**Background**
Riders and workshops need a spare saddle rail clamp for a bicycle seatpost that is sound but whose clamp is worn or lost. The clamp joins the saddle to the head of the post and sets the saddle's position. It is sold as a complete set, without post or saddle. The maker produces metal bicycle components.

**Goals**
- One hex key locks both the fore-and-aft position and the tilt.
- The saddle slides at least 30 mm on rails with 70 mm of straight length.
- It tilts through at least 20° in all.
- A saddle can be fitted or changed without taking any piece off the post.
- A 1,200 N rider moves neither setting, with the saddle at either end of its travel.
- No piece takes a permanent set in tightening or riding.

**Constraints**
- Saddle: two round 7 mm rails at 43 mm centres.
- Post: the head has a concave toothed seat, 34 mm wide across the bicycle. The tooth roots lie on a 22 mm radius, and the teeth are 0.45 mm deep at 3° pitch. One upright hole passes an M8 bolt and lets it lean a few degrees fore and aft. The head is 12 mm thick at the hole and flat underneath.
- Hand force: at most 150 N on a 150 mm key.
- Room: at most 60 mm across the bicycle, and nothing more than 25 mm above the rail axes, where the saddle's shell begins.
- Mass: at most 120 g, and less where strength allows.
- Environment: years outdoors in rain, road salt and sweat.
- Volume: 100,000 sets a year.
- Common fasteners are bought in. Sets are put together by hand, with no fitting or selecting of pieces.

# The design

**What one bolt has to do**

The post has one hole, so one M8 bolt must grip two rails and lock the tilt. The key allows 150 N × 0.15 m = 22.5 N·m; I set 15 N·m, which takes 100 N. With grease in the thread and under the head, at a friction of 0.12, the tension is 15,000 / (0.16 × 1.25 + 0.12 × 9.4) = 11,300 N, or 5,650 N on each rail.

That tension is the main load. The rider's 1,200 N is small beside it. If all of it pushed along the rails, friction on their upper and lower sides would still hold 2 × 0.1 × 11,300 = 2,260 N.

**Two jaws, with the bolt's head below**

A lower jaw lies in the post's toothed seat and carries the rails. An upper jaw bridges them. With its head on top, the bolt would have to be turned in the 25 mm under the saddle's shell. With the head under the post the key swings freely, so the thread goes at the top.

Both jaws have rail grooves of 3.6 mm radius, 2.4 mm deep. On 7 mm rails this leaves 7 − 2 × 2.4 = 2.2 mm between the jaws, so they cannot meet and all the tension goes through the rails.

**A bolt that must lean**

The jaws tilt about the centre of the post's seat, while the bolt stays in the post's hole. At 12° of saddle tilt the bolt stands about 9° out of line with the jaws. A hexagon nut on a flat face would then bear on one edge, and a thread tapped in the upper jaw would bend the bolt. I use a barrel nut of 7.5 mm radius that rolls in a trough of 7.6 mm radius. The trough's flanks also stop it turning with the bolt.

The nut's axis lies 10.8 mm above the centre of the seat. At 12° it moves 10.8 × sin 12° = 2.2 mm, so the bolt leans about 3° in the post. Only a nut 10.8 mm lower would avoid this, and the upper jaw is just 12 mm high.

The bolt needs slots. The cradle's is 9 × 19 mm and stops the bolt at 10° to the jaws. That allows four teeth each way, or 24° in all. A fifth tooth would need about 11°.

**Lower cradle: teeth below, four seats above**

A rib stands along each long edge of a 54 × 33 mm plate, with a sunken floor between. Each rail therefore rests on two short seats about 27 mm apart, and a slightly bent rail cannot rock on a high spot in the middle. The floor stays about 0.5 mm below the grooves, and a fine seam along its middle about 0.25 mm below. Outside each groove a lip about 1 mm wide at the top holds the rail sideways.

The width is limited by the teeth. On a 33 mm plate the outermost flank stands 3° off the vertical; one more tooth each side would have a flank with no draft. The belly is cut back at 38° toward the ends, which leaves the lowest crest 33 mm long, inside the 34 mm seat.

Extruding this piece would give the teeth, but the tapered ends would need milling or would stay as dead weight. At 100,000 a year I forge it with ribs, teeth and tapers. The ribs' outer faces have 3° of draft, the channel 5°, and the teeth are rounded 0.15 mm so that the die fills. Seats and slot are milled in one set-up, so all four seats lie in line.

**Top clamp: a beam cut from a bar**

The nut pushes down near the middle and the rails push up at 21.5 mm each side. The clamp is therefore deepest at the crown, 12 mm, and thins to a hook at each end. The whole profile runs fore and aft, so it can be sawn from an extrusion. A forging would need its own dies and draft, and could not form the through openings.

Three openings lighten it by about 7 g, near the neutral axis. Webs between them stand under the nut's ends. The slice is 33 mm wide, like the cradle: turned a quarter on the bolt, it passes between the rails, which are 36 mm apart inside. The trough is milled from the crown and the bolt passage from the belly.

With the nut's reaction taken 8 mm off centre, the moment is 5,650 × 13.5 = 76,000 N·mm. The slotted middle has a second moment of area of about 2,780 mm⁴ and its far fibre at 6.1 mm, which gives 167 MPa. Typical yield is 276 MPa. Better grease, at a friction of 0.10, raises the tension to 13,200 N and the stress to 195 MPa. At 20 N·m the same grease would give 17,500 N. That would take a 30 mm slice to about 300 MPa, past yield, and by estimate the nut would begin to yield too. Hence the 15 N·m and the 33 mm.

**Metals for salt and load**

The jaws hold about 24.5 cm³. In steel they would weigh 190 g, so they are aluminium. A 7000-series alloy would be stronger, but 6061-T6 resists stress corrosion better and extrudes well as a hollow. Both jaws are aged to T6, tumbled and painted black.

The nut is 23MnB4 bolt steel: cold formed from wire, drilled, tapped, hardened to class 10, plated and painted. It is 19.5 mm long, with a flat top 2.5 mm above its axis. A full round bar would reach 25.3 mm above the rail axes and touch the shell.

**Bought parts**

The bolt is an ISO 4762 M8 × 55 in class 10.9, zinc plated, with a 6 mm socket. On the 12 mm post head it fills the nut, with 8.3 mm of thread engaged, and stands about 2.5 mm past it; a 50 mm bolt would stop as far short. Its tensile stress is 11,300 / 36.6 = 310 MPa against a yield of 940; the reserve is for twist and for what bending the washers' friction leaves.

Two DIN 6319 washers, 17 mm across and 5.1 mm high together, fit under the head: a ball washer, type C, on the bolt's head and a cone washer, type D, against the post. With a plain washer the head would bear on one side under the flat post head at full tilt. That would bend the bolt, and if it broke the rider would fall. The ball turns in the cone by the 3° that the bolt leans.

**Putting it together**

For sale, the ball washer, cone washer, cradle, top clamp and nut go on to the bolt in that order, all from the tip, and the nut is run on loosely. The ball's round side faces the tip and the cone's hollow side faces the ball. On the bicycle the nut and jaws come off, the thread, the underside of the head and the ball are greased, and the bolt goes up through the post with its two washers before the cradle.

To fit a saddle, the clamp is turned a quarter and passed up between the rails, then turned back above them. The hooks must rise 2.4 mm from the clamped position. The nut can back off about 9 mm with a turn of thread still engaged.

**Check against the brief**

- One key for both settings: met, 100 N at 15 N·m.
- Fore-and-aft travel: met, 70 − 33 = 37 mm.
- Tilt: met, 24° in 3° steps.
- Saddle changed with every piece in place: met.
- Rails and post: met. The cradle needs the full 34 mm seat; one narrower than 33 mm would not carry the whole of the lowest crest.
- Room: met, 54 mm across. The bolt's tip is the highest point, about 23.5 mm above the rail axes at full tilt.
- Mass: met as drawn, at 116 g, to be worked out again with the stronger jaws.
- Rider moves neither setting: sliding is met by calculation. Tilt under an off-centre rider, on top of the bolt's tension, is to be tested.
- No permanent set: missed. The ends of the clamp's belly slot about double the stress there, to 2 × 167 = 330 MPa, so small spots yield even at 15 N·m. Spots under its side openings and at the ends of the cradle's slot yield at 15,000 N, and I can't show that they hold at 11,300 N. I estimate a set of a few thousandths of a millimetre, still to be tested. The clamp loses its margin mainly to the bolt passage, as its openings lie near the neutral axis. It must be thicker round its belly slot and under its side openings, and the cradle needs more metal round its slot, all worked out for 13.2 kN with the rider's load on top. For this 120 − 116 = 4 g is free.
- Years outdoors: to be tested.
- Volume and hand assembly: met in the choice of processes; nothing is fitted or selected.

One more weak spot remains. Fatigue is untested, and if the bolt breaks the rider falls: the set must pass the seatpost fatigue test of ISO 4210-9 before it is sold. The model below doesn't have the stronger jaws, and can't be released until it does.

design.py (build123d, millimetres) builds the pieces and their assembly, and ends with product, the parts list, where each made piece names the folder of its shop programs. Its other words: bodies: what moves as one, the first standing still; joints: a tree, each at 0 in the pose drawn; after: joints that move first; holds_by: the pair that keeps a setting, or hand, or load; stops: copies that meet at the end of a range; order: each copy with the way it comes from, and how far; show: about six seconds of the product at work; stands: false if it is held, hung or bolted down; comes_out: pulls right out; slack: loose by nature, but captive; part_of: the larger machine; carries: the load of its use; yearly: how many are made in a year; spec: the ratings, loads, sizes and flows of such a product; turn: leaves its place by turning.

FILE: design.py
from math import asin, cos, degrees, exp, radians, sin, sqrt, tan

from build123d import *


# Each jaw and the nut: x across the bicycle, y fore and aft, z up along the bolt.

# Standard face: two round saddle rails, 7 mm at 43 mm centres
RAIL_D = 7
RAIL_CENTRES = 43
SEAT_R = 3.6
SEAT_DEPTH = 2.4
JAW_LENGTH = 54
SLOT_WIDTH = 9  # clearance for M8
TILT = 10  # of the bolt in the jaws, each way; it gives the saddle 12 degrees each way on a post, in which the bolt then leans 3

# Lower cradle; z = 0 is the top of its ribs
CRADLE_WIDTH = 33
RIB_HEIGHT = 5.8
RIB_EDGE_R = 0.8
CORNER_R = 1.2
DRAFT = 3
CHANNEL_WIDTH = 21
CHANNEL_DRAFT = 5
FLOOR_DEPTH = 2.9
FLOOR_SEAM = 0.25
FLOOR_ROOT_R = 0.8
DISH_DEPTH = 2
DISH_REACH = 10
FLOOR_STATIONS = 15
BELLY_R = 22  # mates with the post's toothed seat, which must be 34 wide to bear the whole crest
TOOTH_STEP = 3
TOOTH_DEPTH = 0.45  # leaves the outermost flank its draft
TOOTH_R = 0.15  # at crest and root, so that the die fills
RAMP_ANGLE = 38
RECESS_WIDTH = 22
RECESS_DEPTH = 4.6
RECESS_ANGLE = 48
CRADLE_SLOT = 19

# Top clamp; z = 0 is its flat belly
CLAMP_WIDTH = 33  # passes between the rails when turned a quarter
CLAMP_HEIGHT = 12
ARCH_R = 48
HOOK_BACK_R = 3.5
HOOK_TIP_R = 1
WINDOW_R = 1.7  # all three windows run right through
MID_WINDOW = (12.2, 3.8)
MID_WINDOW_Z = 4.5
MID_WINDOW_ARCH_R = 30
SIDE_WINDOW = (7.8, 3.8)
SIDE_WINDOW_AT = (12.5, 4.8)
SIDE_WINDOW_SLANT = 17
TROUGH_R = 7.6
TROUGH_DEPTH = 2.8
TROUGH_RIM_R = 1.5  # a blunt edge, blended by tumbling
CROWN_SLOT = 11.5
BELLY_SLOT = (11, 14.2)  # the bolt swings furthest here; blunt ends ease the notch in the stretched wall
BELLY_SLOT_R = 4
EDGE_BREAK = 0.5  # on the sawn faces

# Barrel nut; z = 0 is the axis of its round side
NUT_LENGTH = 19.5
NUT_R = 7.5
NUT_FLAT = 2.5
NUT_EDGE_R = 0.9
NUT_SINK_D = 8.4
NUT_LEAD_D = 11  # leads the bolt in on the round side, and is deep enough to go all round the thread

# Bolt ISO 4762 M8 x 55, class 10.9, with a knurled head, and ball and cone washers DIN 6319
BOLT_D = 8
PITCH = 1.25
BOLT_LENGTH = 55  # fills the nut on a post whose head is up to 14 thick
HEAD_D = 13
HEAD_HEIGHT = 8
HEAD_CHAMFER = 0.7
TIP_CHAMFER = 0.6
SOCKET_AF = 6
SOCKET_DEPTH = 4.4
KNURLS = 48
KNURL_WIDTH = 0.6
KNURL_DEPTH = 0.12
WASHER_D = 17
BALL_R = 12
BALL_HOLE = 8.4
BALL_HEIGHT = 3.2
CONE_HOLE = 9.6
CONE_MOUTH = 14.5
CONE_ANGLE = 120
CONE_HEIGHT = 3.5
CONE_AT = 1.63  # above the bolt's head, where the cone rests on the ball

# The plate's back edges lie on the circle of the tooth roots, clear of the post's teeth at any tilt
ROOT_R = BELLY_R - TOOTH_DEPTH
BELLY_Z = sqrt(ROOT_R ** 2 - (CRADLE_WIDTH / 2) ** 2) - RIB_HEIGHT
CRADLE_HEIGHT = BELLY_R - BELLY_Z

JAW_GAP = 15.5
NUT_LIFT = 2
CLAMPED_GAP = RAIL_D - 2 * SEAT_DEPTH
NUT_SEAT = CLAMP_HEIGHT - TROUGH_DEPTH + NUT_R
NUT_AT = JAW_GAP + NUT_SEAT + NUT_LIFT
HEAD_AT = -CRADLE_HEIGHT - CONE_HEIGHT - CONE_AT
AXIS_Z = CRADLE_WIDTH / 2

SEATS = [(side * RAIL_CENTRES / 2, SEAT_R - SEAT_DEPTH) for side in (-1, 1)]
TROUGH_Z = CLAMP_HEIGHT - TROUGH_DEPTH + TROUGH_R
BELLY_SLOT_DEPTH = MID_WINDOW_Z + WINDOW_R  # it ends in the middle window
ON_BASE = (Align.CENTER, Align.CENTER, Align.MIN)


def belly_section():
    """The toothed arc that lies in the post's seat, closed along the back of the plate."""
    flanks = int(2 * degrees(asin(CRADLE_WIDTH / 2 / ROOT_R)) / TOOTH_STEP)  # each side of the middle crest
    points = []
    for k in range(-flanks, flanks + 1):
        r, angle = ROOT_R if k % 2 else BELLY_R, radians(k * TOOTH_STEP / 2)
        points.append((r * sin(angle), BELLY_Z - r * cos(angle)))
    with BuildSketch() as section:
        Polygon((-CRADLE_WIDTH / 2, -RIB_HEIGHT), *points, (CRADLE_WIDTH / 2, -RIB_HEIGHT), align=None)
        fillet(section.vertices().sort_by(Axis.X)[1:-1], TOOTH_R)
    return section.sketch


def make_cradle_forging():
    end, belly = JAW_LENGTH / 2, CRADLE_HEIGHT - RIB_HEIGHT + 1
    with BuildPart() as forging:
        # Toothed belly, ramped off toward both ends
        with BuildSketch(Plane.YZ):
            add(belly_section())
        extrude(amount=end, both=True)
        with BuildSketch(Plane.XY.offset(-RIB_HEIGHT)):
            RectangleRounded(JAW_LENGTH, CRADLE_WIDTH, CORNER_R)
        extrude(amount=-belly, mode=Mode.INTERSECT)
        with BuildSketch(Plane.XZ):
            with Locations((0, -RIB_HEIGHT)):
                Trapezoid(JAW_LENGTH, belly, RAMP_ANGLE, rotation=180, align=(Align.CENTER, Align.MIN))
        extrude(amount=CRADLE_WIDTH, both=True, mode=Mode.INTERSECT)

        # Plate
        with BuildSketch(Plane.XY.offset(-RIB_HEIGHT)):
            RectangleRounded(JAW_LENGTH, CRADLE_WIDTH, CORNER_R)
        extrude(amount=RIB_HEIGHT, taper=DRAFT)

        # Channel between the ribs: its floor is dished round the bolt, with a fine seam along the middle
        root = CHANNEL_WIDTH / 2
        mouth = root + (FLOOR_DEPTH + 1) * tan(radians(CHANNEL_DRAFT))
        for k in range(FLOOR_STATIONS):
            x = (end + 1) * (2 * k / (FLOOR_STATIONS - 1) - 1)
            low = FLOOR_DEPTH + DISH_DEPTH * exp(-(x / DISH_REACH) ** 2)
            half = [(FLOOR_SEAM, -low), (root, -FLOOR_DEPTH), (mouth, 1)]
            with BuildSketch(Plane.YZ.offset(x)) as channel:
                Polygon(*[(-y, z) for y, z in half[::-1]], (0, FLOOR_SEAM - low), *half, align=None)
                corners = channel.vertices().sort_by(Axis.X)
                fillet([corners[1], corners[-2]], FLOOR_ROOT_R)
        loft(mode=Mode.SUBTRACT)
        fillet(forging.edges().group_by(Axis.Z)[-1], RIB_EDGE_R)

        # Recess under each end, which leaves a thin web between the ribs
        with BuildSketch(Plane.XY.offset(-RECESS_DEPTH)):
            with Locations((end + 1, 0)):
                Rectangle(2, RECESS_WIDTH)
        with BuildSketch(Plane.XY.offset(-RECESS_DEPTH - belly)):
            with Locations((end + 1, 0)):
                Rectangle(2 + 2 * belly / tan(radians(RECESS_ANGLE)), RECESS_WIDTH + 2 * belly * tan(radians(CHANNEL_DRAFT)))
        recess = loft(mode=Mode.SUBTRACT)
        mirror(recess, Plane.YZ, mode=Mode.SUBTRACT)
    return forging.part


def make_lower_cradle():
    with BuildPart() as cradle:
        add(make_cradle_forging())
        with BuildSketch(Plane.XZ):
            with Locations(*SEATS):
                Circle(SEAT_R)
        extrude(amount=CRADLE_WIDTH, both=True, mode=Mode.SUBTRACT)
        with BuildSketch():
            SlotOverall(CRADLE_SLOT, SLOT_WIDTH, rotation=90)
        extrude(amount=-CRADLE_HEIGHT - 1, mode=Mode.SUBTRACT)
    return cradle.part


def clamp_section():
    """The extruded profile: a hollow arch with two rail grooves and three windows."""
    with BuildSketch() as section:
        Rectangle(JAW_LENGTH, CLAMP_HEIGHT + 1, align=(Align.CENTER, Align.MIN))
        with Locations((0, CLAMP_HEIGHT - ARCH_R)):
            Circle(ARCH_R, mode=Mode.INTERSECT)
        fillet(section.vertices().group_by(Axis.Y)[1], HOOK_BACK_R)
        with Locations(*[(x, -z) for x, z in SEATS]):
            Circle(SEAT_R, mode=Mode.SUBTRACT)
        fillet(section.vertices().group_by(Axis.Y)[0], HOOK_TIP_R)
        add(clamp_windows(), mode=Mode.SUBTRACT)
    return section.sketch


def clamp_windows():
    with BuildSketch() as windows:
        with Locations((0, MID_WINDOW_Z)):
            Rectangle(MID_WINDOW[0], CLAMP_HEIGHT, align=(Align.CENTER, Align.MIN))
        with Locations((0, MID_WINDOW_Z + MID_WINDOW[1] - MID_WINDOW_ARCH_R)):
            Circle(MID_WINDOW_ARCH_R, mode=Mode.INTERSECT)
        fillet(windows.vertices(), WINDOW_R)
        for side in (-1, 1):
            with Locations((side * SIDE_WINDOW_AT[0], SIDE_WINDOW_AT[1])):
                RectangleRounded(*SIDE_WINDOW, WINDOW_R, rotation=-side * SIDE_WINDOW_SLANT)
    return windows.sketch


def make_top_clamp():
    with BuildPart() as clamp:
        with BuildSketch(Plane.XZ):
            add(clamp_section())
        extrude(amount=CLAMP_WIDTH / 2, both=True)
        sides = clamp.faces().filter_by(Axis.Y).sort_by(Axis.Y)
        fillet(sides[0].edges() + sides[-1].edges(), EDGE_BREAK)

        # Trough in which the nut rolls; the nut's ends bear on the webs between the windows
        with Locations((0, 0, TROUGH_Z)):
            Cylinder(TROUGH_R, JAW_LENGTH, rotation=(0, 90, 0), mode=Mode.SUBTRACT)
        fillet(clamp.edges(Select.LAST), TROUGH_RIM_R)

        # Bolt passage, through the walls below and above the middle window
        with BuildSketch():
            RectangleRounded(*BELLY_SLOT, BELLY_SLOT_R)
        extrude(amount=BELLY_SLOT_DEPTH, mode=Mode.SUBTRACT)
        with BuildSketch():
            SlotOverall(CROWN_SLOT, SLOT_WIDTH, rotation=90)
        extrude(amount=CLAMP_HEIGHT, mode=Mode.SUBTRACT)
    return clamp.part


def nut_section(radius=NUT_R, flat=NUT_FLAT):
    with BuildSketch() as section:
        Circle(radius)
        with Locations((0, flat)):
            Rectangle(3 * radius, radius, align=(Align.CENTER, Align.MIN), mode=Mode.SUBTRACT)
        fillet(section.vertices().group_by(Axis.Y)[-1], NUT_EDGE_R)
    return section.sketch


def make_nut_blank():
    with BuildPart() as blank:
        Cylinder(NUT_R, NUT_LENGTH, rotation=(0, 90, 0))
        fillet(blank.edges().filter_by(GeomType.CIRCLE), NUT_EDGE_R)  # the ends of the flat are only tumbled
        with BuildSketch(Plane.YZ):
            add(nut_section())
        extrude(amount=NUT_LENGTH, both=True, mode=Mode.INTERSECT)
    return blank.part


def make_barrel_nut():
    with BuildPart() as nut:
        add(make_nut_blank())
        with Locations((0, 0, NUT_FLAT)):
            CounterSinkHole(BOLT_D / 2, NUT_SINK_D / 2, counter_sink_angle=90)  # tapped M8
        with Locations(Location((0, 0, -NUT_R), (180, 0, 0))):
            CounterSinkHole(BOLT_D / 2, NUT_LEAD_D / 2, counter_sink_angle=90)
    return nut.part


def make_bolt():
    with BuildPart() as bolt:
        Cylinder(HEAD_D / 2, HEAD_HEIGHT, align=ON_BASE)
        chamfer(bolt.edges().sort_by(Axis.Z)[-1], HEAD_CHAMFER)
        with BuildSketch(Plane.XY.offset(HEAD_CHAMFER)):
            with PolarLocations(HEAD_D / 2, KNURLS):
                Polygon((-KNURL_DEPTH, 0), (KNURL_DEPTH, -KNURL_WIDTH), (KNURL_DEPTH, KNURL_WIDTH), align=None)
        extrude(amount=HEAD_HEIGHT, mode=Mode.SUBTRACT)
        with BuildSketch(Plane.XY.offset(HEAD_HEIGHT)):
            RegularPolygon(SOCKET_AF / 2, 6, major_radius=False)
        extrude(amount=-SOCKET_DEPTH, mode=Mode.SUBTRACT)
        with BuildSketch():
            Circle(BOLT_D / 2)
        extrude(amount=-BOLT_LENGTH)
        chamfer(bolt.edges().sort_by(Axis.Z)[0], TIP_CHAMFER)
    return bolt.part


def make_ball_washer():
    with BuildPart() as washer:
        Cylinder(WASHER_D / 2, BALL_R, align=ON_BASE)
        with Locations((0, 0, BALL_HEIGHT - sqrt(BALL_R ** 2 - (BALL_HOLE / 2) ** 2))):
            Sphere(BALL_R, mode=Mode.INTERSECT)
        Hole(BALL_HOLE / 2)
    return washer.part


def make_cone_washer():
    with BuildPart() as washer:
        Cylinder(WASHER_D / 2, CONE_HEIGHT, align=ON_BASE)
        with Locations(Location((0, 0, 0), (180, 0, 0))):
            CounterSinkHole(CONE_HOLE / 2, CONE_MOUTH / 2, counter_sink_angle=CONE_ANGLE)
    return washer.part


def on_bolt(height, way=-1):
    """A place on the bolt's axis."""
    return Plane((-height, 0, AXIS_Z), x_dir=(0, 1, 0), z_dir=(way, 0, 0)).location


if __name__ == "__main__":
    assembly = Compound(children=[
        on_bolt(0) * make_lower_cradle(),  # Lower cradle-1
        on_bolt(JAW_GAP) * make_top_clamp(),  # Top clamp-1
        on_bolt(NUT_AT) * make_barrel_nut(),  # Barrel nut-1
        on_bolt(HEAD_AT) * make_ball_washer(),  # Ball washer-1
        on_bolt(HEAD_AT + CONE_AT) * make_cone_washer(),  # Cone washer-1
        on_bolt(HEAD_AT, way=1) * make_bolt(),  # Bolt-1
    ])

JAW_STROKE = JAW_GAP - CLAMPED_GAP
TO_RAILS = (NUT_LIFT + JAW_STROKE) / PITCH * 360  # degrees of the bolt until the jaws grip 7 mm rails
TO_SHUT = (NUT_LIFT + JAW_GAP) / PITCH * 360  # until the empty jaws meet
TO_OFF = (HEAD_AT + BOLT_LENGTH - NUT_AT + NUT_R) / PITCH * 360  # until the nut leaves the thread
TORQUE = 15  # N m
FRICTION = 0.12  # greased, in the thread and under the head
RUB_R = 0.58 * (BOLT_D - 0.65 * PITCH) + (HEAD_D + BOLT_D) / 4  # the thread's flanks and the head's face together
TENSION = round(1000 * TORQUE / (0.16 * PITCH + FRICTION * RUB_R), -2)  # N in the bolt
RIDER = 1200  # N

product = {
    "name": "Single-bolt saddle rail clamp",
    "yearly": 100000,
    "part_of": "bicycle seatpost",
    "stands": False,
    "pieces": {
        "Lower cradle": {"folder": "lower_cradle", "material": "aluminium 6061-T6", "finish": "#111111 paint"},
        "Top clamp": {"folder": "top_clamp", "material": "aluminium 6061-T6", "finish": "#111111 paint"},
        "Barrel nut": {"folder": "barrel_nut", "material": "bolt steel 23MnB4", "finish": "#111111 paint",
                       "threads": [{"male": False, "d": BOLT_D, "pitch": PITCH, "from": [0, 0, NUT_FLAT], "to": [0, 0, -NUT_R]}]},
        "Ball washer": {"bought": "spherical washer M8, DIN 6319 type C, 8.4 x 17 x 3.2", "material": "zinc steel", "finish": "zinc steel", "grams": 2.5},
        "Cone washer": {"bought": "conical seat washer M8, DIN 6319 type D, 9.6 x 17 x 3.5", "material": "zinc steel", "finish": "zinc steel", "grams": 3.8},
        "Bolt": {"bought": "ISO4762 M8x55", "material": "screw steel class 10.9", "finish": "zinc steel"},
    },
    # On a bicycle the post stands still and the washers bear under its head; here the nut stands still and the washers go with the bolt
    "bodies": {"nut": ["Barrel nut-1"], "bolt": ["Bolt-1", "Ball washer-1", "Cone washer-1"], "jaw": ["Top clamp-1"], "cradle": ["Lower cradle-1"]},
    "joints": [
        {"name": "tighten", "type": "screw", "on": "nut", "moves": "bolt", "at": [-NUT_AT, 0, AXIS_Z], "axis": [-1, 0, 0], "pitch": PITCH,
         "range": [-TO_OFF, TO_SHUT], "after": {"seat.slide": NUT_LIFT, "close.slide": JAW_GAP}, "comes_out": True},
        # The jaws are slack on the bolt only until it is tight; they tilt on the post's seat while the nut rolls in its trough, here about the nut alone
        {"name": "seat", "type": "turn-slide", "on": "nut", "moves": "jaw", "at": [NUT_LIFT - NUT_AT, 0, AXIS_Z], "axis": [-1, 0, 0], "about": [0, 1, 0],
         "range": {"slide": [0, NUT_LIFT], "turn": [-TILT, TILT]}, "after": {"close.slide": JAW_STROKE}, "slack": True,
         "holds_by": ["Bolt-1", "Barrel nut-1"]},  # the tilt is held by the cradle's teeth, which these two press into the post's
        # Each jaw slides and swivels on the bolt by itself, until the rails line them up and stop them CLAMPED_GAP apart
        {"name": "close", "type": "turn-slide", "on": "jaw", "moves": "cradle", "at": [0, 0, AXIS_Z], "axis": [-1, 0, 0],
         "range": {"slide": [0, JAW_GAP], "turn": [-180, 180]}, "slack": True},
    ],
    "stops": [
        {"joint": "tighten", "at": TO_SHUT, "between": ["Cone washer-1", "Lower cradle-1"]},
        {"joint": "close.slide", "at": JAW_GAP, "between": ["Lower cradle-1", "Top clamp-1"]},
        {"joint": "seat.slide", "at": NUT_LIFT, "between": ["Top clamp-1", "Barrel nut-1"]},
        *[{"joint": "seat.turn", "at": side * TILT, "between": ["Lower cradle-1", "Bolt-1"]} for side in (-1, 1)],
    ],
    # The rider's weight comes in through the rails and leaves through the post, and neither is in the set
    "carries": [{"on": ["Lower cradle-1"], "newtons": RIDER, "way": [1, 0, 0]}],
    "spec": {"grams": 116, "loads": [
        {"joint": "tighten", "newton_metres": TORQUE},
        *[{"on": "Top clamp-1", "newtons": TENSION / 2, "way": [-1, 0, 0], "at": [-JAW_GAP - SEAT_DEPTH, y, AXIS_Z]} for y, _ in SEATS],
    ]},
    "order": [
        {"put": ["Bolt-1"]},
        *[{"put": [copy], "from": [-1, 0, 0], "travel": BOLT_LENGTH + 5} for copy in ("Ball washer-1", "Cone washer-1", "Lower cradle-1", "Top clamp-1", "Barrel nut-1")],
    ],
    # The bolt seats the nut and draws the jaws to the rails; a turn slack, they are tilted; then it is tightened
    "show": [
        {"move": {"tighten": NUT_LIFT / PITCH * 360, "seat.slide": NUT_LIFT}, "seconds": 0.7},
        {"move": {"tighten": TO_RAILS, "close.slide": JAW_STROKE}, "seconds": 2.3},
        {"move": {"tighten": TO_RAILS - 360}, "seconds": 0.5},
        {"move": {"seat.turn": TILT}, "seconds": 0.5},
        {"move": {"seat.turn": -TILT}, "seconds": 0.9},
        {"move": {"seat.turn": 0}, "seconds": 0.5},
        {"move": {"tighten": TO_RAILS}, "seconds": 0.6},
    ],
}
